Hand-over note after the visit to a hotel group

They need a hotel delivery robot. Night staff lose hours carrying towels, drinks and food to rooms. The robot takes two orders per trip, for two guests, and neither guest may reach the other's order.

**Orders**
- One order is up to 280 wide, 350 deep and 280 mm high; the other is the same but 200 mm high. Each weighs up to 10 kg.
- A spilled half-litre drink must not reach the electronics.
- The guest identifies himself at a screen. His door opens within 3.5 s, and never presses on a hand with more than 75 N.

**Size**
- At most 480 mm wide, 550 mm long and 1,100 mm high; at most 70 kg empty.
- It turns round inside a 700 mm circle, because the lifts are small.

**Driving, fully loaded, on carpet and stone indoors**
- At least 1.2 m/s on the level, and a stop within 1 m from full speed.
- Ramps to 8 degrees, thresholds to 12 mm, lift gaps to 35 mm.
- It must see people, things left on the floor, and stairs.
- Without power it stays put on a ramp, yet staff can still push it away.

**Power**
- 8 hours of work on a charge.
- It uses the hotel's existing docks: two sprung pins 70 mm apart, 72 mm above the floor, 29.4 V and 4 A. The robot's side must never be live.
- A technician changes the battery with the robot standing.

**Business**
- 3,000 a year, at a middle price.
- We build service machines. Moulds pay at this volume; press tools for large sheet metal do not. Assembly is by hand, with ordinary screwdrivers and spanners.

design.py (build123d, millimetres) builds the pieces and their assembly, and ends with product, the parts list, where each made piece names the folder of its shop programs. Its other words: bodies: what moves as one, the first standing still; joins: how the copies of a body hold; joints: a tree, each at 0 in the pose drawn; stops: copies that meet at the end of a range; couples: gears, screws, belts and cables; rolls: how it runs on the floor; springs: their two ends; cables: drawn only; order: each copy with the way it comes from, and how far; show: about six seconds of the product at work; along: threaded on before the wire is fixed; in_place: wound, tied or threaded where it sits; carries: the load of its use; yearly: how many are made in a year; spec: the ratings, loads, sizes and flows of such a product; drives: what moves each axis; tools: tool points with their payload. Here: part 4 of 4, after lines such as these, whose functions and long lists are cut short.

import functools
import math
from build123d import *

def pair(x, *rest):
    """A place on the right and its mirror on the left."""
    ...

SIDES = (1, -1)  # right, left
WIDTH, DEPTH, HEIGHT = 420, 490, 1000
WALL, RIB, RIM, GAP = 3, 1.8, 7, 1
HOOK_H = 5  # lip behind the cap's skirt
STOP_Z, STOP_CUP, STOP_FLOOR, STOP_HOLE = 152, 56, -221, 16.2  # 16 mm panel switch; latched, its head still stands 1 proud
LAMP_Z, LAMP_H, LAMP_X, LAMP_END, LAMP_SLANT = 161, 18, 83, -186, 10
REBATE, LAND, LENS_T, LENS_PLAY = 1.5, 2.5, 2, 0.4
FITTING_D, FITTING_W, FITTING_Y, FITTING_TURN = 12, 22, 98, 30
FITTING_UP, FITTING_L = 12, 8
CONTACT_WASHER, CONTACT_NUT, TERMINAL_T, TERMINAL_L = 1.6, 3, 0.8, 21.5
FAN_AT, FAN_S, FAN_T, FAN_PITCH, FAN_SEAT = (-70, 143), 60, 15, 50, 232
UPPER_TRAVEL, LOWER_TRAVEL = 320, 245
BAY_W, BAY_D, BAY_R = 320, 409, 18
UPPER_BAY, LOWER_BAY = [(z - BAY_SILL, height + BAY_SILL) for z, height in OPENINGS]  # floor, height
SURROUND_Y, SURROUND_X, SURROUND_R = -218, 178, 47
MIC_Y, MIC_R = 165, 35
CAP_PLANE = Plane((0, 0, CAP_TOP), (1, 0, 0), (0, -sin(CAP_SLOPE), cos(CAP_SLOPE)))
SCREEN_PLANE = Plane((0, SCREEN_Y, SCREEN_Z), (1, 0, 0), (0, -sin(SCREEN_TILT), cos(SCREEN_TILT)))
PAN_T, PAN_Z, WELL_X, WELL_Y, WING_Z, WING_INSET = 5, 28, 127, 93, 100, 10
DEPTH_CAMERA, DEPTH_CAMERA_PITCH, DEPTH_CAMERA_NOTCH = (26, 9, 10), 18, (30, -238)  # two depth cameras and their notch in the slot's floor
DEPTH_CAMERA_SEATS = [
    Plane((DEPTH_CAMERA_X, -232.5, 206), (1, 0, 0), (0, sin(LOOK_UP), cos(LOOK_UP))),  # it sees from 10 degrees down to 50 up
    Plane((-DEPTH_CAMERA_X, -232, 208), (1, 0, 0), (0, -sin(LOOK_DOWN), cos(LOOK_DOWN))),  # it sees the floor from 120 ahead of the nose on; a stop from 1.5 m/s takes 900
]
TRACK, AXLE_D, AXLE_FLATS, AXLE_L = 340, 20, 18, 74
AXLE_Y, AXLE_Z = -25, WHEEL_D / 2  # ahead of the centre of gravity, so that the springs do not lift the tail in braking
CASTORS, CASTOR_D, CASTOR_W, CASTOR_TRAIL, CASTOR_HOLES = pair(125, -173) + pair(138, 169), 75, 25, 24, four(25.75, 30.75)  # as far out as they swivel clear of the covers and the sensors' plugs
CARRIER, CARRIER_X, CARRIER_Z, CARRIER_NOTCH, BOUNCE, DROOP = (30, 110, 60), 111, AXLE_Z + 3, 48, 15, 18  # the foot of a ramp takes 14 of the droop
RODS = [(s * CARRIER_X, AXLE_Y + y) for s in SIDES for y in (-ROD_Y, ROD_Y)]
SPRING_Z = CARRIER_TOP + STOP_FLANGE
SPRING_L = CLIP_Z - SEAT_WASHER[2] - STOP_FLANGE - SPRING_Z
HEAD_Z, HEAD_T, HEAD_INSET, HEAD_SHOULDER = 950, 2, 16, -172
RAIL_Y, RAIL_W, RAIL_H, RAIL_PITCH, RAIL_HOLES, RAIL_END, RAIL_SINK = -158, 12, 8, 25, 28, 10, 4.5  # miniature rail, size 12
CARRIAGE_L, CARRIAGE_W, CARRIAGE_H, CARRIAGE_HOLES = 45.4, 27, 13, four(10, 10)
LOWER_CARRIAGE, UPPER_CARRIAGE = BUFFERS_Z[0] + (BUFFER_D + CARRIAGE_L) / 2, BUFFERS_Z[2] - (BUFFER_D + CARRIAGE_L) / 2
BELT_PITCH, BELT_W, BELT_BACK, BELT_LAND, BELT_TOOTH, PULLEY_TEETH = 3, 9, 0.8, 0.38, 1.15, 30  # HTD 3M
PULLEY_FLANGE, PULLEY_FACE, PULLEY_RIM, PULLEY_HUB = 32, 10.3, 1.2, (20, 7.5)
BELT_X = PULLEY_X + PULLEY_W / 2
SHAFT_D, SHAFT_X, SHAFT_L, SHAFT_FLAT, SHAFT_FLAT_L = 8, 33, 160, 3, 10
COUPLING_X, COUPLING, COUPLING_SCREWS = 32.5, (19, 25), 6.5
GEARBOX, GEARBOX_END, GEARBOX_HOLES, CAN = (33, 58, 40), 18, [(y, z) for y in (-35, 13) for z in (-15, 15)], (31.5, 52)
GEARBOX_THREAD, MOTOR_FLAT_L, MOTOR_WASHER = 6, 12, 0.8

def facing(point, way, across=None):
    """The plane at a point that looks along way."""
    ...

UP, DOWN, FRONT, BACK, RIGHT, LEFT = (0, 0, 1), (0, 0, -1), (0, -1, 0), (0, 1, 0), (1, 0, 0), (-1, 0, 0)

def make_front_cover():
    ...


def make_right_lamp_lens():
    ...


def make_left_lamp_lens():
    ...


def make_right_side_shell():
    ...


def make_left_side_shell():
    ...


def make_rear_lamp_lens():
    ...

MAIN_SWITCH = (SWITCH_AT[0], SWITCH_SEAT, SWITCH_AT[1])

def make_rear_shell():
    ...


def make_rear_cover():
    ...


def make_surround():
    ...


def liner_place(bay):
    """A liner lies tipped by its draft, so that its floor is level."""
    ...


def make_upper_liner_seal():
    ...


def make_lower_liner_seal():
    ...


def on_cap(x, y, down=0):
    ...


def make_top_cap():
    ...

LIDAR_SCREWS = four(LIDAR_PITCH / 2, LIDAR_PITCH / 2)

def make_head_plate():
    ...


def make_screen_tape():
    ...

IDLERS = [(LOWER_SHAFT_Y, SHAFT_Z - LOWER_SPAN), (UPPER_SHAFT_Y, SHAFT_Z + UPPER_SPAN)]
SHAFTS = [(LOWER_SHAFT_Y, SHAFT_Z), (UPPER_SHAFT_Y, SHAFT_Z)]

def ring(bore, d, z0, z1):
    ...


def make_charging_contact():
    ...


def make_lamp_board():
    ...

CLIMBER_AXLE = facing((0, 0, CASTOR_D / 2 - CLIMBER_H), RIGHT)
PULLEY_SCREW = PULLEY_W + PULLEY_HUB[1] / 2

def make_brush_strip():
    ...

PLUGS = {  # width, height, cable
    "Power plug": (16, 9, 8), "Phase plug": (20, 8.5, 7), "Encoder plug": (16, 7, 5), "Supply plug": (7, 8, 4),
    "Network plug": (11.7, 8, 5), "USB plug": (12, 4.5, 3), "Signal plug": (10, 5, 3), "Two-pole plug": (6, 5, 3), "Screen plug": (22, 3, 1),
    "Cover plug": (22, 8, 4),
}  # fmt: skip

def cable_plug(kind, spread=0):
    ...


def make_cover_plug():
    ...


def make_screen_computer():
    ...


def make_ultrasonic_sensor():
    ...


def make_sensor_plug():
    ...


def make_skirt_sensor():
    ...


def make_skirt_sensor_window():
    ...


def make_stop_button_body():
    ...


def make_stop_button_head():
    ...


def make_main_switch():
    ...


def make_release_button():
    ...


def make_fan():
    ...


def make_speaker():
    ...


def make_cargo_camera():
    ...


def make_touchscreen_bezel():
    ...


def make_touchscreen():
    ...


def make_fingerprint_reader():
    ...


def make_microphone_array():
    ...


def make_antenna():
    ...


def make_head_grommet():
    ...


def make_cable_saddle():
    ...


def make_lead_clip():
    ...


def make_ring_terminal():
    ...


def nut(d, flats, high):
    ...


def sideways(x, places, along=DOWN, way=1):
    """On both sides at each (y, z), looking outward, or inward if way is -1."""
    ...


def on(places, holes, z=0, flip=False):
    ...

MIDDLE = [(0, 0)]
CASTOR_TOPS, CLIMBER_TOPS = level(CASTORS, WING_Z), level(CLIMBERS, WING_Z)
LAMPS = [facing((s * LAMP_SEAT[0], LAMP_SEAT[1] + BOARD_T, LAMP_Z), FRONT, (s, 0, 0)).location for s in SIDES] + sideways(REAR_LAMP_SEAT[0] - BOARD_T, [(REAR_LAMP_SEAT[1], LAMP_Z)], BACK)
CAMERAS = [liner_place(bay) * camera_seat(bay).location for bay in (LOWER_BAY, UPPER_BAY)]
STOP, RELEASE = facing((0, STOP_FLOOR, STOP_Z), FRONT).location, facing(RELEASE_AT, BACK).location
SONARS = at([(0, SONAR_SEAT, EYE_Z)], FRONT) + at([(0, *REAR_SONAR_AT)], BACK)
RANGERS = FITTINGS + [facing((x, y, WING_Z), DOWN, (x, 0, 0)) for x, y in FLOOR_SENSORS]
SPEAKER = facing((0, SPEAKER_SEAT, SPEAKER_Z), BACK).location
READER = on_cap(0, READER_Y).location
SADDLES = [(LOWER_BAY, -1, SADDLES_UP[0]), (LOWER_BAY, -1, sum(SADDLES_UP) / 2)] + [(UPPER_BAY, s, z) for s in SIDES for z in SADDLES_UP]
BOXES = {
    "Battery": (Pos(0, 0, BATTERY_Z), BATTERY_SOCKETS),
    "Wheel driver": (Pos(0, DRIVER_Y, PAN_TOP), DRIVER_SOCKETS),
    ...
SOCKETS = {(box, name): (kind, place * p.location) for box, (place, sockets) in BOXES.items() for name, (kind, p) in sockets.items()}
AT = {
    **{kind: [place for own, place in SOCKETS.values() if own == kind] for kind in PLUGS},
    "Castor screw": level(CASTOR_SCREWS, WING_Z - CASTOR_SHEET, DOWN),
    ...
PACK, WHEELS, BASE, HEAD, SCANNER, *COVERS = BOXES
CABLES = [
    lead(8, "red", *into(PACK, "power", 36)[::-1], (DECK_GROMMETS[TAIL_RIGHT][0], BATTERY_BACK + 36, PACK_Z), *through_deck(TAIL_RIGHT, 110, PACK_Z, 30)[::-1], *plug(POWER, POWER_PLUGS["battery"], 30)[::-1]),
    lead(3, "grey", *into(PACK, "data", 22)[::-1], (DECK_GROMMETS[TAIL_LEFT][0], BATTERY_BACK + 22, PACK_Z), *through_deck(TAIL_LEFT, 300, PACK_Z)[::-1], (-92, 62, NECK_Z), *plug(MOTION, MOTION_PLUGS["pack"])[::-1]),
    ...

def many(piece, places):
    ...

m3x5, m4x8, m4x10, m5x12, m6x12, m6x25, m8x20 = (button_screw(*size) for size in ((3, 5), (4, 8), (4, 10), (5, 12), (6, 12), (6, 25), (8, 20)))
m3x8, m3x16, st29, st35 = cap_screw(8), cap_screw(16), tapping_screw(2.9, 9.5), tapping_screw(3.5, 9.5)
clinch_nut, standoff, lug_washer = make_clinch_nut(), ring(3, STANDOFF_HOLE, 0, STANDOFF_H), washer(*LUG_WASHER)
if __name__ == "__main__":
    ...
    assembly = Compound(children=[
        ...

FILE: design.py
        *many(make_cable_saddle(), AT["Cable saddle"]),  # Cable saddle
        *many(make_cargo_camera(), CAMERAS),  # Cargo camera
        *many(st29, AT["Cargo camera screw"]),  # Cargo camera screw
        Pos() * make_surround(),  # Surround-1
        *many(m4x8, AT["Surround screw"]),  # Surround screw
        liner_place(LOWER_BAY) * make_lower_liner_seal(),  # Lower liner seal-1
        liner_place(UPPER_BAY) * make_upper_liner_seal(),  # Upper liner seal-1
        *many(make_brush_strip(), AT["Brush strip"]),  # Brush strip
        Pos(0, 0, HEAD_Z) * make_head_plate(),  # Head plate-1
        *many(m5x12, AT["Head plate screw"]),  # Head plate screw
        *many(clinch_nut, AT["Head plate nut"]),  # Head plate nut
        *many(make_head_grommet(), AT["Head grommet"]),  # Head grommet
        BOXES["Screen computer"][0] * make_screen_computer(),  # Screen computer-1
        *many(m4x8, AT["Screen computer screw"]),  # Screen computer screw
        *many(cable_plug("Power plug"), AT["Power plug"]),  # Power plug
        *many(cable_plug("Phase plug"), AT["Phase plug"]),  # Phase plug
        *many(cable_plug("Encoder plug"), AT["Encoder plug"]),  # Encoder plug
        *many(cable_plug("Supply plug"), AT["Supply plug"]),  # Supply plug
        *many(cable_plug("Network plug"), AT["Network plug"]),  # Network plug
        *many(cable_plug("USB plug"), AT["USB plug"]),  # USB plug
        *many(cable_plug("Signal plug"), AT["Signal plug"]),  # Signal plug
        *many(cable_plug("Two-pole plug"), AT["Two-pole plug"]),  # Two-pole plug
        *many(cable_plug("Screen plug"), AT["Screen plug"]),  # Screen plug
        *many(make_cover_plug(), AT["Cover plug"]),  # Cover plug
        *many(make_sensor_plug(), AT["Sensor plug"]),  # Sensor plug
        *many(make_cable_saddle(), AT["Cover saddle"]),  # Cover saddle
        *many(make_lead_clip(), AT["Lead clip"]),  # Lead clip
        Pos() * make_top_cap(),  # Top cap-1
        *many(st35, AT["Cap screw"]),  # Cap screw
        SCREEN_PLANE.offset(-REBATE).location * make_screen_tape(),  # Screen tape-1
        SCREEN_PLANE.location * make_touchscreen(),  # Touchscreen-1
        SCREEN_PLANE.location * make_touchscreen_bezel(),  # Touchscreen bezel-1
        READER * make_fingerprint_reader(),  # Fingerprint reader-1
        READER * Pos(0, 0, -WALL - 3) * ring(14, 19, 0, 3),  # Reader nut-1
        on_cap(0, MIC_Y, WALL).location * make_microphone_array(),  # Microphone array-1
        *many(make_antenna(), AT["Antenna"]),  # Antenna
        Pos() * make_right_side_shell(),  # Right side shell-1
        Pos() * make_left_side_shell(),  # Left side shell-1
        *many(m4x10, AT["Side shell screw"]),  # Side shell screw
        *many(lug_washer, AT["Side shell washer"]),  # Side shell washer
        Pos() * make_rear_shell(),  # Rear shell-1
        *many(m4x8, AT["Rear shell screw"]),  # Rear shell screw
        SPEAKER * make_speaker(),  # Speaker-1
        *many(st29, AT["Speaker screw"]),  # Speaker screw
        RELEASE * make_release_button(),  # Release button-1
        RELEASE * Pos(0, 0, -WALL - 3) * nut(16, 18, 3),  # Release button nut-1
        Pos() * make_front_cover(),  # Front cover-1
        Pos() * make_rear_cover(),  # Rear cover-1
        *many(m4x10, AT["Front cover screw"]),  # Front cover screw
        *many(lug_washer, AT["Front cover washer"]),  # Front cover washer
        *many(m4x8, AT["Rear cover screw"]),  # Rear cover screw
        Pos() * make_right_lamp_lens(),  # Right lamp lens-1
        Pos() * make_left_lamp_lens(),  # Left lamp lens-1
        *many(make_rear_lamp_lens(), [Pos(0, 0, LAMP_Z) * Rot(0, turn, 0) for turn in (0, 180)]),  # Rear lamp lens
        *many(make_lamp_board(), LAMPS),  # Lamp board
        *many(st29, AT["Lamp screw"]),  # Lamp screw
        STOP * make_stop_button_body(),  # Stop button body-1
        STOP * make_stop_button_head(),  # Stop button head-1
        STOP * Pos(0, 0, -WALL - 4) * ring(16, 20, 0, 4),  # Stop button nut-1
        *many(make_ultrasonic_sensor(), SONARS),  # Ultrasonic sensor
        *many(st29, AT["Ultrasonic sensor screw"]),  # Ultrasonic sensor screw
        *many(make_skirt_sensor(), AT["Skirt sensor"]),  # Skirt sensor
        *many(make_skirt_sensor_window(), on(AT["Skirt sensor"], MIDDLE, 0.5)),  # Skirt sensor window
        *many(ring(FITTING_D, 16, 0, 3), AT["Skirt sensor nut"]),  # Skirt sensor nut
        *many(make_charging_contact(), AT["Charging contact"]),  # Charging contact
        *many(ring(6.4, 12, 0, CONTACT_WASHER), AT["Contact washer"]),  # Contact washer
        *many(nut(6, 10, CONTACT_NUT), AT["Contact nut"]),  # Contact nut
        *many(make_ring_terminal(), AT["Ring terminal"]),  # Ring terminal
        *many(nut(6, 10, 5.2), AT["Terminal nut"]),  # Terminal nut
        facing(MAIN_SWITCH, BACK).location * make_main_switch(),  # Main switch-1
        facing((FAN_AT[0], FAN_SEAT, FAN_AT[1]), FRONT).location * make_fan(),  # Fan-1
        *many(st29, AT["Fan screw"]),  # Fan screw
    ])  # fmt: skip


def named(piece, *numbers):
    """Copies of a piece by their numbers, or all of them."""
    return [f"{piece}-{k}" for k in numbers or range(1, len(AT[piece]) + 1)]


def nth(piece, k, count):
    """The k-th set of so many copies."""
    return named(piece, *range((k - 1) * count + 1, k * count + 1))


def plugs(box):
    return [copy for kind in PLUGS for copy, owner in zip(named(kind), [b for (b, _), (own, _) in SOCKETS.items() if own == kind]) if owner == box]


def put(copies, way=UP, travel=60):
    return {"put": [copies] if isinstance(copies, str) else copies, "from": list(way), "travel": travel}


def fit(copies, travel=25, back=False):
    """Steps that bring copies in along their own axes."""
    ways = {}
    for copy in named(copies) if isinstance(copies, str) else copies:
        piece, _, k = copy.rpartition("-")
        ways.setdefault(tuple(round(v * (-1 if back else 1), 4) + 0 for v in Plane(AT[piece][int(k) - 1]).z_dir), []).append(copy)
    return [put(group, way, travel) for way, group in ways.items()]


def made(material, finish, *pieces):
    return {p: {"folder": p.lower().replace(" ", "_"), "material": material, "finish": finish} for p in pieces}


def standard(size, *pieces):
    return {p: {"bought": size} for p in pieces}


def locked(size, *pieces):
    """Screws that are bought with a nylon patch on the thread; a liquid lock would crack the ABS. On ABS an M4 gets 0.5 N m."""
    return standard(f"{size} with nylon locking patch", *pieces)


def unit(name, material, finish, grams, threads=(), **more):
    return {"bought": name, "material": material, "finish": finish, "grams": grams, "threads": list(threads), **more}


def thread(d, start, end, male=False, pitch=None):
    return {"male": male, "d": d, "pitch": pitch or {3: 0.5, 4: 0.7, 5: 0.8, 6: 1}[d], "from": list(start), "to": list(end)}


HUB_MOTOR = "6.5 inch brushless hub servo motor 24 V 250 W, 7 N m rated, 18 N m peak, with Hall sensors, 4096 count encoder and spring-applied brake 8 N m, 18 W"
CASTOR = "swivel castor, top plate 77 x 67 for M8, 75 x 25 polyurethane, offset 24, 75 kg"
CLIMBER = "fixed castor, top plate 76 x 64 for M6, 75 x 25 polyurethane, 94 high, 75 kg"
RAIL = "profile rail miniature 12, 695 long, with two long carriages, 3.72 kN"
DOOR_MOTOR = "worm gear motor 24 V 100 rpm, 0.65 N m, 58 x 40, two 8 mm shafts, with Hall encoder and suppression capacitors"
SCREEN = "10.1 inch touchscreen display 1280 x 800, 12 V 4 W, with white cover glass"
STOP_BUTTON = "latching emergency stop switch for a 16 mm hole, red 30 mm mushroom, two NC contacts 5 A"
SKIRT_SENSOR = "infrared range sensor 5 V, square bezel, M12 barrel with nut and socket"
FINGERPRINT = "capacitive fingerprint reader 5 V, M14 with nut"
RELEASE_BUTTON = "momentary push button switch for a 16 mm hole, 3 A, with nut"
HANDS = ((1, 1, "right"), (2, -1, "left"))
LEAVES = ((1, "lower"), (2, "upper"))
GUIDES = named("Door guide", 1, 2) + named("Door guide screw")


def hub_parts(k, turning):
    if turning:
        return [f"Hub motor rotor-{k}", f"Hub brake disc-{k}", f"Tyre-{k}", *nth("Hub bearing outer ring", k, 2)]
    return [f"Hub motor stator-{k}", f"Hub brake-{k}", f"Hub motor encoder-{k}", *nth("Hub bearing inner ring", k, 2)]


def sensor_steps(*numbers):
    return [put([f"Skirt sensor-{k}", f"Skirt sensor window-{k}"], RANGERS[k - 1].z_dir, 20) for k in numbers] + fit(named("Skirt sensor nut", *numbers), 14) + fit(named("Sensor plug", *numbers), 14, back=True)


def leaf_steps(k, leaf):
    return [{"put": [f"{leaf.title()} door-1"]}, put([f"Right {leaf} bracket-1", f"Left {leaf} bracket-1"], BACK), *fit(nth("Door screw", k, 4))]


product = {
    "name": "Hotel delivery robot",
    "yearly": 3000,
    "pieces": {
        **made("ABS", "white plastic", "Top cap", "Right side shell", "Left side shell", "Rear shell", "Front cover", "Rear cover", "Band", "Surround", "Upper liner", "Lower liner"),
        **made("ABS", "#1c2b52 plastic", "Upper door", "Lower door"),
        **made("ABS", "black plastic", "Neck"),
        **made("PC", "#c4e6ff plastic", "Right lamp lens", "Left lamp lens", "Rear lamp lens"),
        **made("acetal (POM)", "black plastic", "Belt clamp"),
        **made("TPU", "black rubber", "Door buffer", "Bump stop"),
        **made("mild steel S235", "dark grey paint", "Chassis pan"),
        **made("structural steel S355", "zinc steel", "Right upper bracket", "Left upper bracket"),
        **made("mild steel S235", "zinc steel", "Deck"),
        **made("steel DC01", "black paint", "Neck hatch"),
        **made("steel DC01", "white paint", "Camera bracket"),
        **made("galvanised steel DX51D", "zinc steel", "Body floor", "Board cover", "Shelf", "Battery tray", "Motor bracket", "Right lower bracket", "Left lower bracket", "Door guide"),
        **made("aluminium 6063-T6", "aluminium", "Right door post", "Left door post", "Rear upright"),
        **made("aluminium 5052-H32", "aluminium", "Head plate"),
        **made("aluminium 6061-T6", "aluminium", "Wheel carrier", "Axle clamp"),
        **made("hardened shaft steel", "ground steel", "Guide rod"),
        **made("free-cutting steel 11SMnPb30", "zinc steel", "Deck post", "Neck post", "Belt eccentric"),
        **made("stainless steel 303", "stainless steel", "Half shaft"),
        **made("brass C360", "nickel", "Charging contact"),
        **made("spring steel", "steel", "Suspension spring"),
        **made("rubber NR", "black rubber", "Droop stop"),
        **made("foam", "black rubber", "Battery pad", "Screen tape"),
        **made("FR4", "green plastic", "Power board", "Motion board", "Door board", "Lamp board"),
        "Hub motor stator": unit(HUB_MOTOR, "steel", "steel", 900),
        "Hub motor encoder": unit(HUB_MOTOR, "FR4", "green plastic", 15),
        "Hub motor rotor": unit(HUB_MOTOR, "aluminium", "#55585c paint", 1150),
        "Hub bearing inner ring": unit(HUB_MOTOR, "bearing steel", "steel", 12),
        "Hub bearing outer ring": unit(HUB_MOTOR, "bearing steel", "steel", 18),
        "Tyre": unit(HUB_MOTOR, "rubber", "black rubber", 560),
        "Hub brake": unit(HUB_MOTOR, "steel", "zinc steel", 790),
        "Hub brake disc": unit(HUB_MOTOR, "steel", "steel", 80),
        "Guide bush": unit("linear ball bush 12 x 21 x 57, long, 657 N", "bearing steel", "ground steel", 80),
        "Castor plate": unit(CASTOR, "zinc steel", "zinc steel", 153),
        "Castor fork": unit(CASTOR, "steel", "black paint", 194),
        "Castor wheel": unit(CASTOR, "polyurethane on nylon", "dark grey plastic", 87),
        "Climbing fork": unit(CLIMBER, "steel", "black paint", 215),
        "Climbing wheel": unit(CLIMBER, "polyurethane on nylon", "dark grey plastic", 87),
        "Door rail": unit(RAIL, "bearing steel", "ground steel", 450),
        "Door carriage": unit(RAIL, "bearing steel", "ground steel", 54, [thread(3, (x, y, CARRIAGE_H), (x, y, CARRIAGE_H - 3.5)) for x, y in CARRIAGE_HOLES]),
        "Door motor": unit(DOOR_MOTOR, "zinc alloy", "zinc alloy", 405, [thread(4, (GEARBOX[0] / 2, y, z), (GEARBOX[0] / 2 - GEARBOX_THREAD, y, z)) for y, z in GEARBOX_HOLES]),
        "Door motor shaft": unit(DOOR_MOTOR, "steel", "steel", 25),
        "Coupling": unit("beam coupling 19 x 25, bores 8, for M4 set screws", "aluminium 6061", "aluminium", 15, [thread(4, (SHAFT_D / 2, 0, s * COUPLING_SCREWS), (COUPLING[0] / 2, 0, s * COUPLING_SCREWS)) for s in SIDES]),
        "Drive pulley": unit("timing pulley HTD 3M, 30 teeth, 9 mm belt, bore 8", "aluminium 6061", "aluminium", 25, [thread(4, (SHAFT_D / 2, 0, PULLEY_SCREW), (PULLEY_HUB[0] / 2, 0, PULLEY_SCREW))]),
        "Idler pulley": unit("toothed idler HTD 3M, 30 teeth, 9 mm belt, on two ball bearings, bore 10", "aluminium 6061", "aluminium", 26),
        "Upper belt": unit("timing belt HTD 3M, 3 mm pitch, 9 wide, endless, 840 long", "rubber", "black rubber", 19, flexible=True),
        "Lower belt": unit("timing belt HTD 3M, 3 mm pitch, 9 wide, endless, 690 long", "rubber", "black rubber", 16, flexible=True),
        "Shaft bush": unit("flanged plain bush 8 x 10 x 5.5, flange 15, plastic", "filled pa6 with solid lubricant", "dark grey plastic", 0.4),
        "Door switch": unit("inductive proximity switch 5 V, flat, 2.5 mm range", "pbt", "yellow plastic", 5),
        "Brush strip": unit("self-adhesive brush strip 8.5 x 1.5, 655 long", "nylon bristle", "black plastic", 5, flexible=True),
        "Rod washer": unit("large or penny washer ISO7093 M6, 18 x 1.6, zinc steel", "zinc steel", "zinc steel", 2.8),
        **{p: unit("large or penny washer ISO7093 M4, 12 x 1, zinc steel", "zinc steel", "zinc steel", 0.8) for p in ("Side shell washer", "Front cover washer")},
        **{p: unit("self-adhesive wire saddle, 27 x 27 inside", "pa6", "light grey plastic", 2) for p in ("Cable saddle", "Cover saddle")},
        "Lead clip": unit("self-adhesive wire saddle, 7 x 3 inside", "pa6", "light grey plastic", 0.4),
        **{f"{leaf.title()} liner seal": unit("food-safe MS polymer sealant, white, from a cartridge", "rubber", "white rubber", 11) for _, leaf in LEAVES},
        "Spill dam": unit("self-adhesive EPDM strip 5 x 6, from the roll", "rubber EPDM", "black rubber", 12),
        "Ring terminal": unit("crimp ring terminal M6, blue, 1.5-2.5 mm2", "copper, tinned", "tin", 1.2),
        "Deck grommet": unit("rubber grommet for a 30 mm hole, 30 x 24, 4 mm panel", "rubber", "black rubber", 3, flexible=True),
        "Floor grommet": unit("rubber grommet for a 30 mm hole, 30 x 24, 3 mm panel", "rubber", "black rubber", 3, flexible=True),
        "Head grommet": unit("rubber grommet for a 30 mm hole, 30 x 24, 2 mm panel", "rubber", "black rubber", 3, flexible=True),
        "Post grommet": unit("rubber grommet for a 13 mm hole, 13 x 10.5, 5 mm panel", "rubber", "black rubber", 0.8, flexible=True),
        "Power plug": unit("XT60 plug, 2 poles, 30 A, 60 A peak", "pa6", "yellow plastic", 4),
        "Phase plug": unit("MR60 plug, 3 poles, 30 A, 60 A peak", "pa6", "yellow plastic", 5),
        "Encoder plug": unit("latching crimp plug, 2 x 5 poles, 3 A", "pa6", "black plastic", 2),
        "Supply plug": unit("latching crimp plug, 3 mm pitch, 2 poles, 5 A", "pa6", "black plastic", 1),
        "Network plug": unit("RJ45 plug", "PC", "light grey plastic", 1.5),
        "USB plug": unit("USB type A plug", "pa6", "black plastic", 2),
        "Signal plug": unit("keyed crimp plug, 2 mm pitch, 4 poles, 2 A", "pa6", "white plastic", 0.5),
        "Two-pole plug": unit("keyed crimp plug, 2 mm pitch, 2 poles, 2 A", "pa6", "white plastic", 0.3),
        "Screen plug": unit("LVDS plug, 0.5 mm pitch, 40 poles", "pa6", "light grey plastic", 1),
        "Cover plug": unit("latching crimp plug, 3 mm pitch, 2 x 7 poles, 8.5 A", "pa6", "black plastic", 3),
        **{p: unit("flanged socket for a latching crimp plug, 3 mm pitch, 2 x 7 poles, 8.5 A", "pa6", "black plastic", 8) for p in COVERS},
        "Sensor plug": unit("keyed right-angle plug, 1.5 mm pitch, 3 poles, 1 A", "pa6", "black plastic", 0.6),
        "Battery": unit("lithium-ion battery pack 24 V 30 Ah, 720 Wh, slide-in case, with protection board (BMS), thermistor and RS485", "PC-ABS V0", "#2a62b8 plastic", 5400),
        "Reserve battery": unit("lithium-ion battery pack 24 V 0.5 Ah, 12 Wh, 2 A, flanged case 70 x 22 x 38, with protection board (BMS) and lead", "PC-ABS V0", "#2a62b8 plastic", 120),
        "Wheel driver": unit("two-channel brushless servo driver 24 V, 2 x 15 A, 30 A peak, RS485, stop input", "aluminium", "black paint", 420),
        "Navigation computer": unit("fanless computer 12 V 15 W, Ethernet, USB and serial", "aluminium", "dark grey paint", 750),
        "Screen computer": unit("Android computer 12 V 5 W with Wi-Fi, 4G, lift radio and audio amplifier, for outside antennas", "aluminium", "aluminium", 160),
        "Lidar": unit("2D lidar scanner 12 V 3 W, 10 m, Ethernet", "PC", "black plastic", 180, [thread(3, (x, y, 0), (x, y, 7)) for x, y in LIDAR_SCREWS]),
        "Depth camera": unit("time-of-flight depth camera module, 70 x 60 degrees, 0.1 to 4 m, USB 5 V 1 W", "aluminium", "white paint", 6, [thread(3, (x, y, 0), (x, y, 5)) for x, y in pair(DEPTH_CAMERA_PITCH / 2, 0)]),
        "Ultrasonic sensor": unit("ultrasonic range sensor 5 V, two 16 mm transducers", "ABS", "black plastic", 18),
        "Skirt sensor": unit(SKIRT_SENSOR, "pbt", "grey plastic", 4, [thread(FITTING_D, (0, 0, 0), (0, 0, -FITTING_L), True, 1)]),
        "Skirt sensor window": unit(SKIRT_SENSOR, "PC", "black plastic", 0.1),
        "Skirt sensor nut": unit(SKIRT_SENSOR, "pbt", "grey plastic", 0.4, [thread(FITTING_D, (0, 0, 0), (0, 0, 3), False, 1)]),
        "Stop button body": unit(STOP_BUTTON, "pa6", "red plastic", 14, [thread(16, (0, 0, 0), (0, 0, -10), True, 1)]),
        "Stop button head": unit(STOP_BUTTON, "pa6", "#b01424 plastic", 7),
        "Stop button nut": unit(STOP_BUTTON, "pa6", "grey plastic", 1, [thread(16, (0, 0, 0), (0, 0, 4), False, 1)]),
        "Main switch": unit("round rocker switch, hole 20, on-off, 10 A", "pa6", "black plastic", 5),
        "Release button": unit(RELEASE_BUTTON, "stainless steel", "stainless steel", 16, [thread(16, (0, 0, 0), (0, 0, -12), True, 1)]),
        "Release button nut": unit(RELEASE_BUTTON, "brass", "nickel", 2.4, [thread(16, (0, 0, 0), (0, 0, 3), False, 1)]),
        "Fan": unit("axial fan 60 x 60 x 15, 12 V 1.6 W, 28 m3/h", "pbt", "black plastic", 41),
        "Speaker": unit("boxed loudspeaker 52 x 30, 4 ohm 3 W", "ABS", "black plastic", 28),
        "Cargo camera": unit("USB camera module with LED lamp, 5 V 1 W", "ABS", "light grey plastic", 22),
        "Touchscreen": unit(SCREEN, "glass", "#a79cf0 plastic", 340),
        "Touchscreen bezel": unit(SCREEN, "glass", "#f4f4f8 plastic", 55),
        "Fingerprint reader": unit(FINGERPRINT, "zinc alloy", "grey plastic", 7, [thread(14, (0, 0, 0), (0, 0, -8), True, 1)]),
        "Reader nut": unit(FINGERPRINT, "pa6", "black plastic", 0.5, [thread(14, (0, 0, 0), (0, 0, 3), False, 1)]),
        "Microphone array": unit("six-microphone array, USB 5 V, on a self-adhesive rubber gasket", "FR4", "green plastic", 30),
        "Antenna": unit("self-adhesive film antenna with coaxial lead", "PET", "black plastic", 1),
        **standard("ISO7380 M8x20", "Castor screw"),
        **standard("ISO7040 M8", "Castor nut"),
        **standard("STUD M6x18", "Climbing stud"),
        **standard("ISO7040 M6", "Climbing nut"),
        **locked("ISO7380 M6x25", "Axle screw"),
        **locked("ISO7380 M6x12", "Pan screw", "Deck screw", "Neck post screw", "Floor screw"),
        **locked("ISO7380 M5x12", "Upright screw", "Head plate screw"),
        **locked("ISO7380 M4x8", "Chassis screw", "Battery screw", "Camera bracket screw", "Socket screw", "Hatch screw", "Neck screw", "Reserve battery screw", "Band screw", "Door motor screw", "Surround screw", "Screen computer screw", "Rear shell screw", "Rear cover screw"),
        **locked("ISO7380 M4x10", "Shelf screw", "Board cover screw", "Side shell screw", "Front cover screw"),
        **locked("ISO7380 M4x25", "Idler screw"),
        **locked("ISO7380 M3x5", "Deck board screw", "Door board screw", "Carriage screw", "Depth camera screw"),
        **locked("ISO4762 M3x8", "Lidar screw", "Rail screw", "Door switch screw"),
        **locked("ISO4762 M3x16", "Buffer screw"),
        **standard("TAPPING 2.9x9.5", "Belt clamp screw", "Door screw", "Door guide screw", "Cargo camera screw", "Speaker screw", "Lamp screw", "Ultrasonic sensor screw", "Fan screw"),
        **standard("TAPPING 3.5x9.5", "Liner screw", "Cap screw"),
        **locked("ISO4026 M4x6", "Set screw"),
        **standard("CLINCH M4", "Lower shelf nut", "Upper shelf nut", "Floor nut", "Head plate nut", "Hatch nut", "Battery nut"),
        **standard("STANDOFF M3x10", "Deck standoff", "Shelf standoff"),
        **standard("STUD M4x10", "Shelf stud"),
        **standard("STUD M4x15", "Tray stud"),
        **standard("ISO10511 M4", "Motor bracket nut", "Tray nut"),
        **standard("ISO4035 M6", "Contact nut"),
        **standard("ISO4032 M6", "Terminal nut"),
        **standard("ISO7089 M4", "Door motor washer"),
        **standard("ISO7089 M6", "Contact washer"),
        **standard("ISO7089 M12", "Spring washer"),
        **standard("DIN6799 9", "Spring clip"),
    },
    "bodies": {
        "frame": [],
        **{f"{hand} carrier": [f"Wheel carrier-{k}", f"Axle clamp-{k}", *nth("Guide bush", k, 2), *nth("Bump stop", k, 2), *nth("Axle screw", k, 4), *hub_parts(k, False)] for k, _, hand in HANDS},
        **{f"{hand} wheel": hub_parts(k, True) for k, _, hand in HANDS},
        **{f"castor fork {k}": [f"Castor fork-{k}"] for k in range(1, 5)},
        **{f"castor wheel {k}": [f"Castor wheel-{k}"] for k in range(1, 5)},
        **{f"climbing wheel {k}": [f"Climbing wheel-{k}"] for k in (1, 2)},
        **{f"{leaf} door": [f"{leaf.title()} door-1", f"Right {leaf} bracket-1", f"Left {leaf} bracket-1", *nth("Door carriage", k, 2), *nth("Carriage screw", k, 8), *nth("Belt clamp", k, 2), *nth("Belt clamp screw", k, 4), *nth("Door screw", k, 4), *GUIDES * (leaf == "upper")] for k, leaf in LEAVES},
        **{f"{leaf} shaft": [f"Door motor shaft-{k}", *nth("Coupling", k, 2), *nth("Half shaft", k, 2), *nth("Drive pulley", k, 2), *nth("Set screw", k, 6)] for k, leaf in LEAVES},
        **{f"idler {k}": [f"Idler pulley-{k}"] for k in range(1, 5)},
        "stop button": ["Stop button head-1"],
    },
    "joins": [
        *[[bush, f"Wheel carrier-{k}", "glue"] for k in (1, 2) for bush in nth("Guide bush", k, 2)],  # retaining compound
        *[[bush, f"{hand.title()} door post-1", "press"] for k, _, hand in HANDS for bush in named("Shaft bush", k, k + 2)],
        *[[stop, rod, "press"] for stop, rod in zip(named("Droop stop"), named("Guide rod"))],
        # Nuts, studs and standoffs are self-clinching: the sheet flows into a groove as the sheet-metal shop presses them in
        *[[part, "Deck-1", "press"] for part in named("Deck standoff")],
        *[[part, "Chassis pan-1", "press"] for part in named("Climbing stud")],
        *[[part, "Shelf-1", "press"] for part in named("Lower shelf nut")],
        *[[part, "Battery tray-1", "press"] for part in named("Tray stud") + named("Battery nut")],
        *[[part, "Shelf-2", "press"] for part in named("Upper shelf nut") + named("Shelf stud") + named("Shelf standoff")],
        *[[part, f"{sheet}-1", "press"] for nuts, sheet in (("Floor nut", "Body floor"), ("Head plate nut", "Head plate"), ("Hatch nut", "Neck hatch")) for part in named(nuts)],
        *[[part, f"{box}-1", "press"] for box in BOXES for part in plugs(box)],  # the plugs latch, and come out by hand
        *[[part, sensor, "press"] for part, sensor in zip(named("Sensor plug"), named("Skirt sensor"))],
        *[[f"{leaf.title()} liner seal-1", part, "glue"] for _, leaf in LEAVES for part in (f"{leaf.title()} liner-1", "Surround-1")],
        # Of these only the lenses are glued; the others stick by their own adhesive backs
        ["Battery pad-1", "Deck-1", "glue"],
        ["Spill dam-1", "Body floor-1", "glue"],
        ["Cover saddle-3", "Rear cover-1", "glue"],
        *[[part, "Front cover-1", "glue"] for part in named("Cover saddle", 1, 2) + named("Lead clip", 1, 2)],
        ["Touchscreen bezel-1", "Screen tape-1", "glue"],
        *[[part, "Top cap-1", "glue"] for part in ["Screen tape-1", "Microphone array-1", *named("Antenna")]],
        *[[f"{hand.title()} lamp lens-1", "Front cover-1", "glue"] for _, _, hand in HANDS],
        *[[part, f"{hand.title()} side shell-1", "glue"] for k, _, hand in HANDS for part in (f"Rear lamp lens-{k}", f"Brush strip-{k + 2}", f"Lead clip-{k + 2}")],
        *[[f"Brush strip-{k}", "Surround-1", "glue"] for k in (1, 2)],
        *[[part, f"{'Lower' if bay == LOWER_BAY else 'Upper'} liner-1", "glue"] for part, (bay, _, _) in zip(named("Cable saddle"), SADDLES)],
        ["Main switch-1", "Rear cover-1", "snap"],
    ],
    "joints": [
        *[{"name": f"{hand} suspension", "type": "slide", "on": "frame", "moves": f"{hand} carrier", "at": [s * CARRIER_X, AXLE_Y, AXLE_Z], "axis": UP, "range": [-DROOP, BOUNCE]} for _, s, hand in HANDS],  # a wheel drops only where the floor does
        *[{"name": f"{hand} wheel", "type": "hinge", "on": f"{hand} carrier", "moves": f"{hand} wheel", "at": [s * TRACK / 2, AXLE_Y, AXLE_Z], "axis": RIGHT} for _, s, hand in HANDS],
        *[{"name": f"castor swivel {k}", "type": "hinge", "on": "frame", "moves": f"castor fork {k}", "at": [x, y, WING_Z], "axis": UP} for k, (x, y) in enumerate(CASTORS, 1)],
        *[{"name": f"castor wheel {k}", "type": "hinge", "on": f"castor fork {k}", "moves": f"castor wheel {k}", "at": [x, y + CASTOR_TRAIL, CASTOR_D / 2], "axis": RIGHT} for k, (x, y) in enumerate(CASTORS, 1)],
        *[{"name": f"climbing wheel {k}", "type": "hinge", "on": "frame", "moves": f"climbing wheel {k}", "at": list((p * CLIMBER_AXLE.location).position), "axis": RIGHT} for k, p in enumerate(CLIMBER_TOPS, 1)],
        {"name": "lower door", "type": "slide", "on": "frame", "moves": "lower door", "at": [0, RAIL_Y, LOWER_CARRIAGE], "axis": UP, "range": [0, LOWER_TRAVEL]},
        {"name": "upper door", "type": "slide", "on": "frame", "moves": "upper door", "at": [0, RAIL_Y, UPPER_CARRIAGE], "axis": DOWN, "range": [0, UPPER_TRAVEL]},
        *[{"name": f"{leaf} shaft", "type": "hinge", "on": "frame", "moves": f"{leaf} shaft", "at": [0, *SHAFTS[k - 1]], "axis": (LEFT, RIGHT)[k - 1]} for k, leaf in LEAVES],
        *[{"name": f"idler {k}", "type": "hinge", "on": "frame", "moves": f"idler {k}", "at": list(p.position), "axis": LEFT if k < 3 else RIGHT} for k, p in enumerate(sideways(BELT_X, IDLERS), 1)],
        {"name": "stop button", "type": "slide", "on": "frame", "moves": "stop button", "at": [0, STOP_FLOOR, STOP_Z], "axis": BACK, "range": [0, 4]},  # it latches when pushed, and a twist frees it
    ],
    "stops": [
        *[{"joint": f"{hand} suspension", "at": BOUNCE, "between": named("Bump stop", 2 * k, 2 * k + len(RODS))} for k, _, hand in HANDS],
        *[{"joint": f"{hand} suspension", "at": -DROOP, "between": [f"Wheel carrier-{k}", f"Droop stop-{2 * k}"]} for k, _, hand in HANDS],
        {"joint": "lower door", "at": 0, "between": ["Door carriage-1", "Door buffer-1"]},
        {"joint": "lower door", "at": LOWER_TRAVEL, "between": ["Door carriage-1", "Door buffer-3"]},
        {"joint": "upper door", "at": 0, "between": ["Door carriage-3", "Door buffer-5"]},
        {"joint": "upper door", "at": UPPER_TRAVEL, "between": ["Door carriage-3", "Door buffer-3"]},
    ],

    "couples": [
        *[{"follows": f"{leaf} shaft", "drive": f"{leaf} door", "ratio": 360 / (BELT_PITCH * PULLEY_TEETH), "between": [f"Drive pulley-{2 * k - 2 + j}", f"Belt clamp-{2 * k - 2 + j}"], "belt": f"{leaf.title()} belt-{j}"} for k, leaf in LEAVES for j in (1, 2)],
        *[{"follows": f"idler {2 * k - 2 + j}", "drive": f"{leaf} shaft", "between": [f"Idler pulley-{2 * k - 2 + j}", f"Drive pulley-{2 * k - 2 + j}"], "belt": f"{leaf.title()} belt-{j}"} for k, leaf in LEAVES for j in (1, 2)],
    ],
    "springs": [{"copy": copy, "from": ["right carrier" if x > 0 else "left carrier", [x, y, SPRING_Z]], "to": ["frame", [x, y, SPRING_Z + SPRING_L]]} for copy, (x, y) in zip(named("Suspension spring"), RODS)],
    "rolls": {"along": FRONT, "wheels": [[f"{hand} wheel", f"Tyre-{k}"] for k, _, hand in HANDS] + [[f"castor wheel {k}", f"Castor wheel-{k}"] for k in range(1, 5)]},
    "drives": [
        *[{"joint": f"{hand} wheel", "by": [f"Hub motor stator-{k}", f"Hub motor rotor-{k}"], "rated": 7, "peak": 18, "speed": 1044, "brake": True} for k, _, hand in HANDS],
        *[{"joint": f"{leaf} door", "by": [f"Door motor-{k}", f"Door motor shaft-{k}"], "rated": 40, "peak": 48, "speed": 120} for k, leaf in LEAVES],
    ],
    "tools": [{"on": f"{leaf} liner-1", "at": [0, SURROUND_Y + BAY_D / 2, bay[0]], "payload_kg": 10} for leaf, bay in (("Lower", LOWER_BAY), ("Upper", UPPER_BAY))],
    "carries": [{"on": ["Lower liner-1"], "newtons": 100}, {"on": ["Upper liner-1"], "newtons": 100}],
    "cables": CABLES,
    "order": [
        {"put": ["Chassis pan-1"]},
        *fit("Climbing stud", back=True),
        *[put([f"Climbing fork-{k}", f"Climbing wheel-{k}"], DOWN) for k in (1, 2)],
        *fit("Climbing nut"),
        *[put([f"Castor plate-{k}", f"Castor fork-{k}", f"Castor wheel-{k}"], DOWN) for k in range(1, 5)],
        *[{"put": named("Castor screw")[k - 1 :: 2], "path": [[0, 0, -24], [5 * s, 0, 0], [0, 0, -110]]} for k, s, _ in HANDS],
        *fit("Castor nut"),
        *sensor_steps(7, 8, 9, 10),
        put(["Wheel driver-1", "Navigation computer-1"], UP, 100),
        *fit("Chassis screw"),
        put(named("Guide rod") + named("Deck post", 1, 2, 3, 4), UP, 100),
        *fit("Rod washer"),
        *fit("Pan screw"),
        *fit("Droop stop", 160),
        *[step for k, _, hand in HANDS for step in (
            {"group": f"{hand} drive", "steps": [{"put": [f"Wheel carrier-{k}"]}, *fit(nth("Guide bush", k, 2), 70), put(hub_parts(k, False) + hub_parts(k, True), UP, 120), put(f"Axle clamp-{k}"), *fit(nth("Axle screw", k, 4), 40)]},
            put(f"@{hand} drive", UP, 200),
        )],
        put(nth("Bump stop", 1, 4), UP, 80),
        put(named("Suspension spring"), UP, 80),
        put(nth("Bump stop", 2, 4)),
        *fit("Spring washer"),
        *[put(nth("Spring clip", k, 2), (s, 0, 0), 25) for k, s, _ in HANDS],
        *fit(plugs("Wheel driver") + plugs("Navigation computer"), 15),
        {"group": "tray", "steps": [{"put": ["Battery tray-1"]}, *fit("Tray stud", back=True), *fit("Battery nut")]},
        put("@tray", UP, 100),
        *fit("Tray nut"),
        {"group": "deck", "steps": [
            {"put": ["Deck-1"]}, *fit("Deck standoff", back=True), *fit("Deck grommet"), put(["Battery pad-1", *[f"{socket}-1" for socket in COVERS]], DOWN), *fit("Socket screw"),
            put(["Lidar-1", "Power board-1", "Motion board-1", "Reserve battery-1", "Neck-1", *named("Neck post", 1, 2, 3, 4)]),
            *fit("Lidar screw"), *fit(plugs("Lidar"), 15), *fit("Deck board screw"), *fit("Reserve battery screw"), *fit("Neck screw"), *fit("Neck post screw"),
        ]},
        put("@deck"),
        *fit("Deck screw"),
        {"group": "depth cameras", "steps": [{"put": ["Camera bracket-1"]}, *[put(f"Depth camera-{k}", seat.z_dir) for k, seat in enumerate(DEPTH_CAMERA_SEATS, 1)], *fit("Depth camera screw")]},
        put("@depth cameras"),
        *fit("Camera bracket screw"),
        {"group": "frame", "steps": [
            {"put": ["Body floor-1"]}, *fit("Floor nut"), *fit("Floor grommet"), put("Spill dam-1"),
            put(["Right door post-1", "Left door post-1", "Rear upright-1", "Rear upright-2", "Band-1"]), *fit("Upright screw"), *fit("Band screw"), *fit("Shaft bush"),
        ]},
        put("@frame"),
        *fit("Floor screw"),
        {"group": "lower shelf", "steps": [{"put": ["Shelf-1"]}, *fit("Lower shelf nut")]},
        put("@lower shelf", UP, 720),
        {"group": "upper shelf", "steps": [
            {"put": ["Shelf-2"]}, *fit("Upper shelf nut"), *fit("Shelf stud", back=True), *fit("Shelf standoff", back=True),
            put(["Motor bracket-1", "Door board-1"], DOWN), *fit("Motor bracket nut"), *fit("Door board screw"),
            *[put([f"Door motor-{k}", f"Door motor shaft-{k}"], LEFT) for k in (1, 2)], *fit("Door motor washer"), *fit("Door motor screw"), *fit("Coupling"),
        ]},
        put("@upper shelf", UP, 440),
        *fit("Shelf screw"),
        {"group": "head", "steps": [{"put": ["Head plate-1"]}, *fit("Head plate nut")]},
        put("@head"),
        *fit("Head plate screw"),
        *fit("Head grommet"),
        *[put([f"Door rail-{k}", *named("Door carriage", k, k + 2)], (s, 0, 0)) for k, s, _ in HANDS],
        *fit("Rail screw"),
        *fit("Door buffer"),
        *fit("Buffer screw"),
        *fit("Half shaft", 180),
        # Each endless belt is laid round its two loose pulleys and into its clamp; the four then go on together, and the eccentric tightens the belt.
        *[step for k, leaf in LEAVES for j, s, hand in HANDS for step in (
            {"group": f"{hand} {leaf} belt", "steps": [
                {"put": [f"Drive pulley-{2 * k - 2 + j}"]}, {"put": [f"{leaf.title()} belt-{j}"], "path": [[0, 0, (30, -30)[k - 1]], [30 * s, 0, 0]]},
                {"put": [f"Idler pulley-{2 * k - 2 + j}"], "path": [[0, 0, (60, -60)[k - 1]], [30 * s, 0, 0]]}, put(f"Belt clamp-{2 * k - 2 + j}", (-s, 0, 0), 20),
            ]},
            put(f"@{hand} {leaf} belt", (s, 0, 0), 40),
        )],
        *fit("Set screw", 15),
        *fit("Belt eccentric", 40),
        *fit("Idler screw", 40),
        *fit("Post grommet"),
        *fit("Door switch"),
        *fit("Door switch screw"),
        put(["Lower liner-1", "Upper liner-1"], FRONT, 460),
        *fit("Liner screw"),
        *fit("Cable saddle"),
        *fit("Cargo camera"),
        *fit("Cargo camera screw"),
        {"group": "surround", "steps": [{"put": ["Surround-1"]}, put(named("Brush strip", 1, 2), BACK)]},
        {"put": ["@surround"], "path": [[0, 0, 35], [0, -100, 0]]},
        *fit("Surround screw"),
        {"put": ["Lower liner seal-1", "Upper liner seal-1"], "in_place": "poured"},
        put("Screen computer-1"),
        *fit("Screen computer screw"),
        *fit(plugs("Screen computer"), 15),
        {"group": "cap", "steps": [
            {"put": ["Top cap-1"]}, put("Screen tape-1", SCREEN_PLANE.z_dir), put(["Touchscreen-1", "Touchscreen bezel-1"], SCREEN_PLANE.z_dir), put("Fingerprint reader-1", CAP_PLANE.z_dir),
            put(["Reader nut-1", "Microphone array-1", *named("Antenna")], -CAP_PLANE.z_dir, 80),
        ]},
        put("@cap"),
        *[{"put": named("Cap screw", k, k + 2), "path": [[0, 0, -20], [60 * s, 0, 0]]} for k, s, _ in HANDS],
        {"group": "lower leaf", "steps": leaf_steps(1, "lower")},
        {"put": ["@lower leaf"], "path": [[0, 0, 4], [0, -220, 0]]},
        {"group": "upper leaf", "steps": [*leaf_steps(2, "upper"), put(named("Door guide", 1, 2), BACK), *fit("Door guide screw")]},
        put("@upper leaf", FRONT, 220),
        *fit("Carriage screw"),
        *fit("Belt clamp screw"),
        *[step for k, s, hand in HANDS for step in (
            {"group": f"{hand} side", "steps": [
                {"put": [f"{hand.title()} side shell-1"]}, put(f"Rear lamp lens-{k}", (s, 0, 0)), put(f"Lamp board-{k + 2}", (-s, 0, 0)), *fit(nth("Lamp screw", k + 2, 2)),
                put(f"Brush strip-{k + 2}", (-s, 0.2, 0)), *sensor_steps(k + 4), *fit(named("Lead clip", k + 2)),
            ]},
            {"put": [f"@{hand} side"], "path": [[0, 0, -HOOK_H - 0.5], [100 * s, 0, 0]]},
        )],
        *fit("Side shell washer"),
        *fit("Side shell screw"),
        put("Battery-1", BACK, 350),  # it is changed with the robot standing: the rear cover's four screws and its plug, then two plugs and two screws, all from behind
        *fit("Battery screw"),
        *fit(plugs("Battery"), 60),
        {"group": "hatch", "steps": [{"put": ["Neck hatch-1"]}, *fit("Hatch nut")]},
        put("@hatch", BACK),
        {"put": named("Hatch screw"), "path": [[0, 0, 65], [0, 60, 0]]},
        put("Board cover-1", BACK, 280),
        *fit("Board cover screw"),
        {"group": "back", "steps": [{"put": ["Rear shell-1"]}, put("Release button-1", BACK), put(["Speaker-1", "Release button nut-1"], FRONT), *fit("Speaker screw")]},
        {"put": ["@back"], "path": [[0, 0, -HOOK_H - 0.5], [0, 80, 0]]},
        *fit("Rear shell screw"),
        {"group": "tail", "steps": [
            {"put": ["Rear cover-1"]}, *fit("Charging contact"), *fit("Contact washer"), *fit("Contact nut"), *fit("Ring terminal"), *fit("Terminal nut"),
            put("Main switch-1", BACK), put(["Fan-1", "Ultrasonic sensor-2"], FRONT), *fit("Fan screw"), *fit(nth("Ultrasonic sensor screw", 2, 2)), *fit(named("Cover saddle", 3)),
        ]},
        *fit(plugs("Rear cover socket"), 60),  # each cover is plugged in while it stands off on its loop
        put("@tail", BACK),
        *fit("Rear cover screw"),
        {"group": "nose", "steps": [
            {"put": ["Front cover-1"]}, put(["Right lamp lens-1", "Left lamp lens-1"], FRONT), put(["Stop button body-1", "Stop button head-1"], FRONT),
            put(["Stop button nut-1", "Ultrasonic sensor-1", "Lamp board-1", "Lamp board-2"], BACK, 240), *fit(nth("Lamp screw", 1, 4)), *fit(nth("Ultrasonic sensor screw", 1, 2)), *sensor_steps(1, 2, 3, 4),
            *fit(named("Cover saddle", 1, 2) + named("Lead clip", 1, 2)),
        ]},
        *fit(plugs("Right cover socket") + plugs("Left cover socket"), 60),
        put("@nose", FRONT, 260),
        *fit("Front cover washer"),
        *fit("Front cover screw"),
    ],  # fmt: skip
    "show": [
        {"light": True, "seconds": 0.3},
        {"move": {"roll": 600}, "seconds": 1.2},
        {"move": {"upper door": UPPER_TRAVEL}, "seconds": 2.7},
        {"move": {"upper door": 0, "lower door": LOWER_TRAVEL}, "seconds": 2.7},
        {"move": {"lower door": 0}, "seconds": 2.1},
        {"move": {"roll": 0}, "seconds": 1.2},
    ],
    "spec": {"size": [WIDTH, DEPTH, HEIGHT], "grams": 63000, "volts": 24, "watts": 85, "run_hours": 8},
}
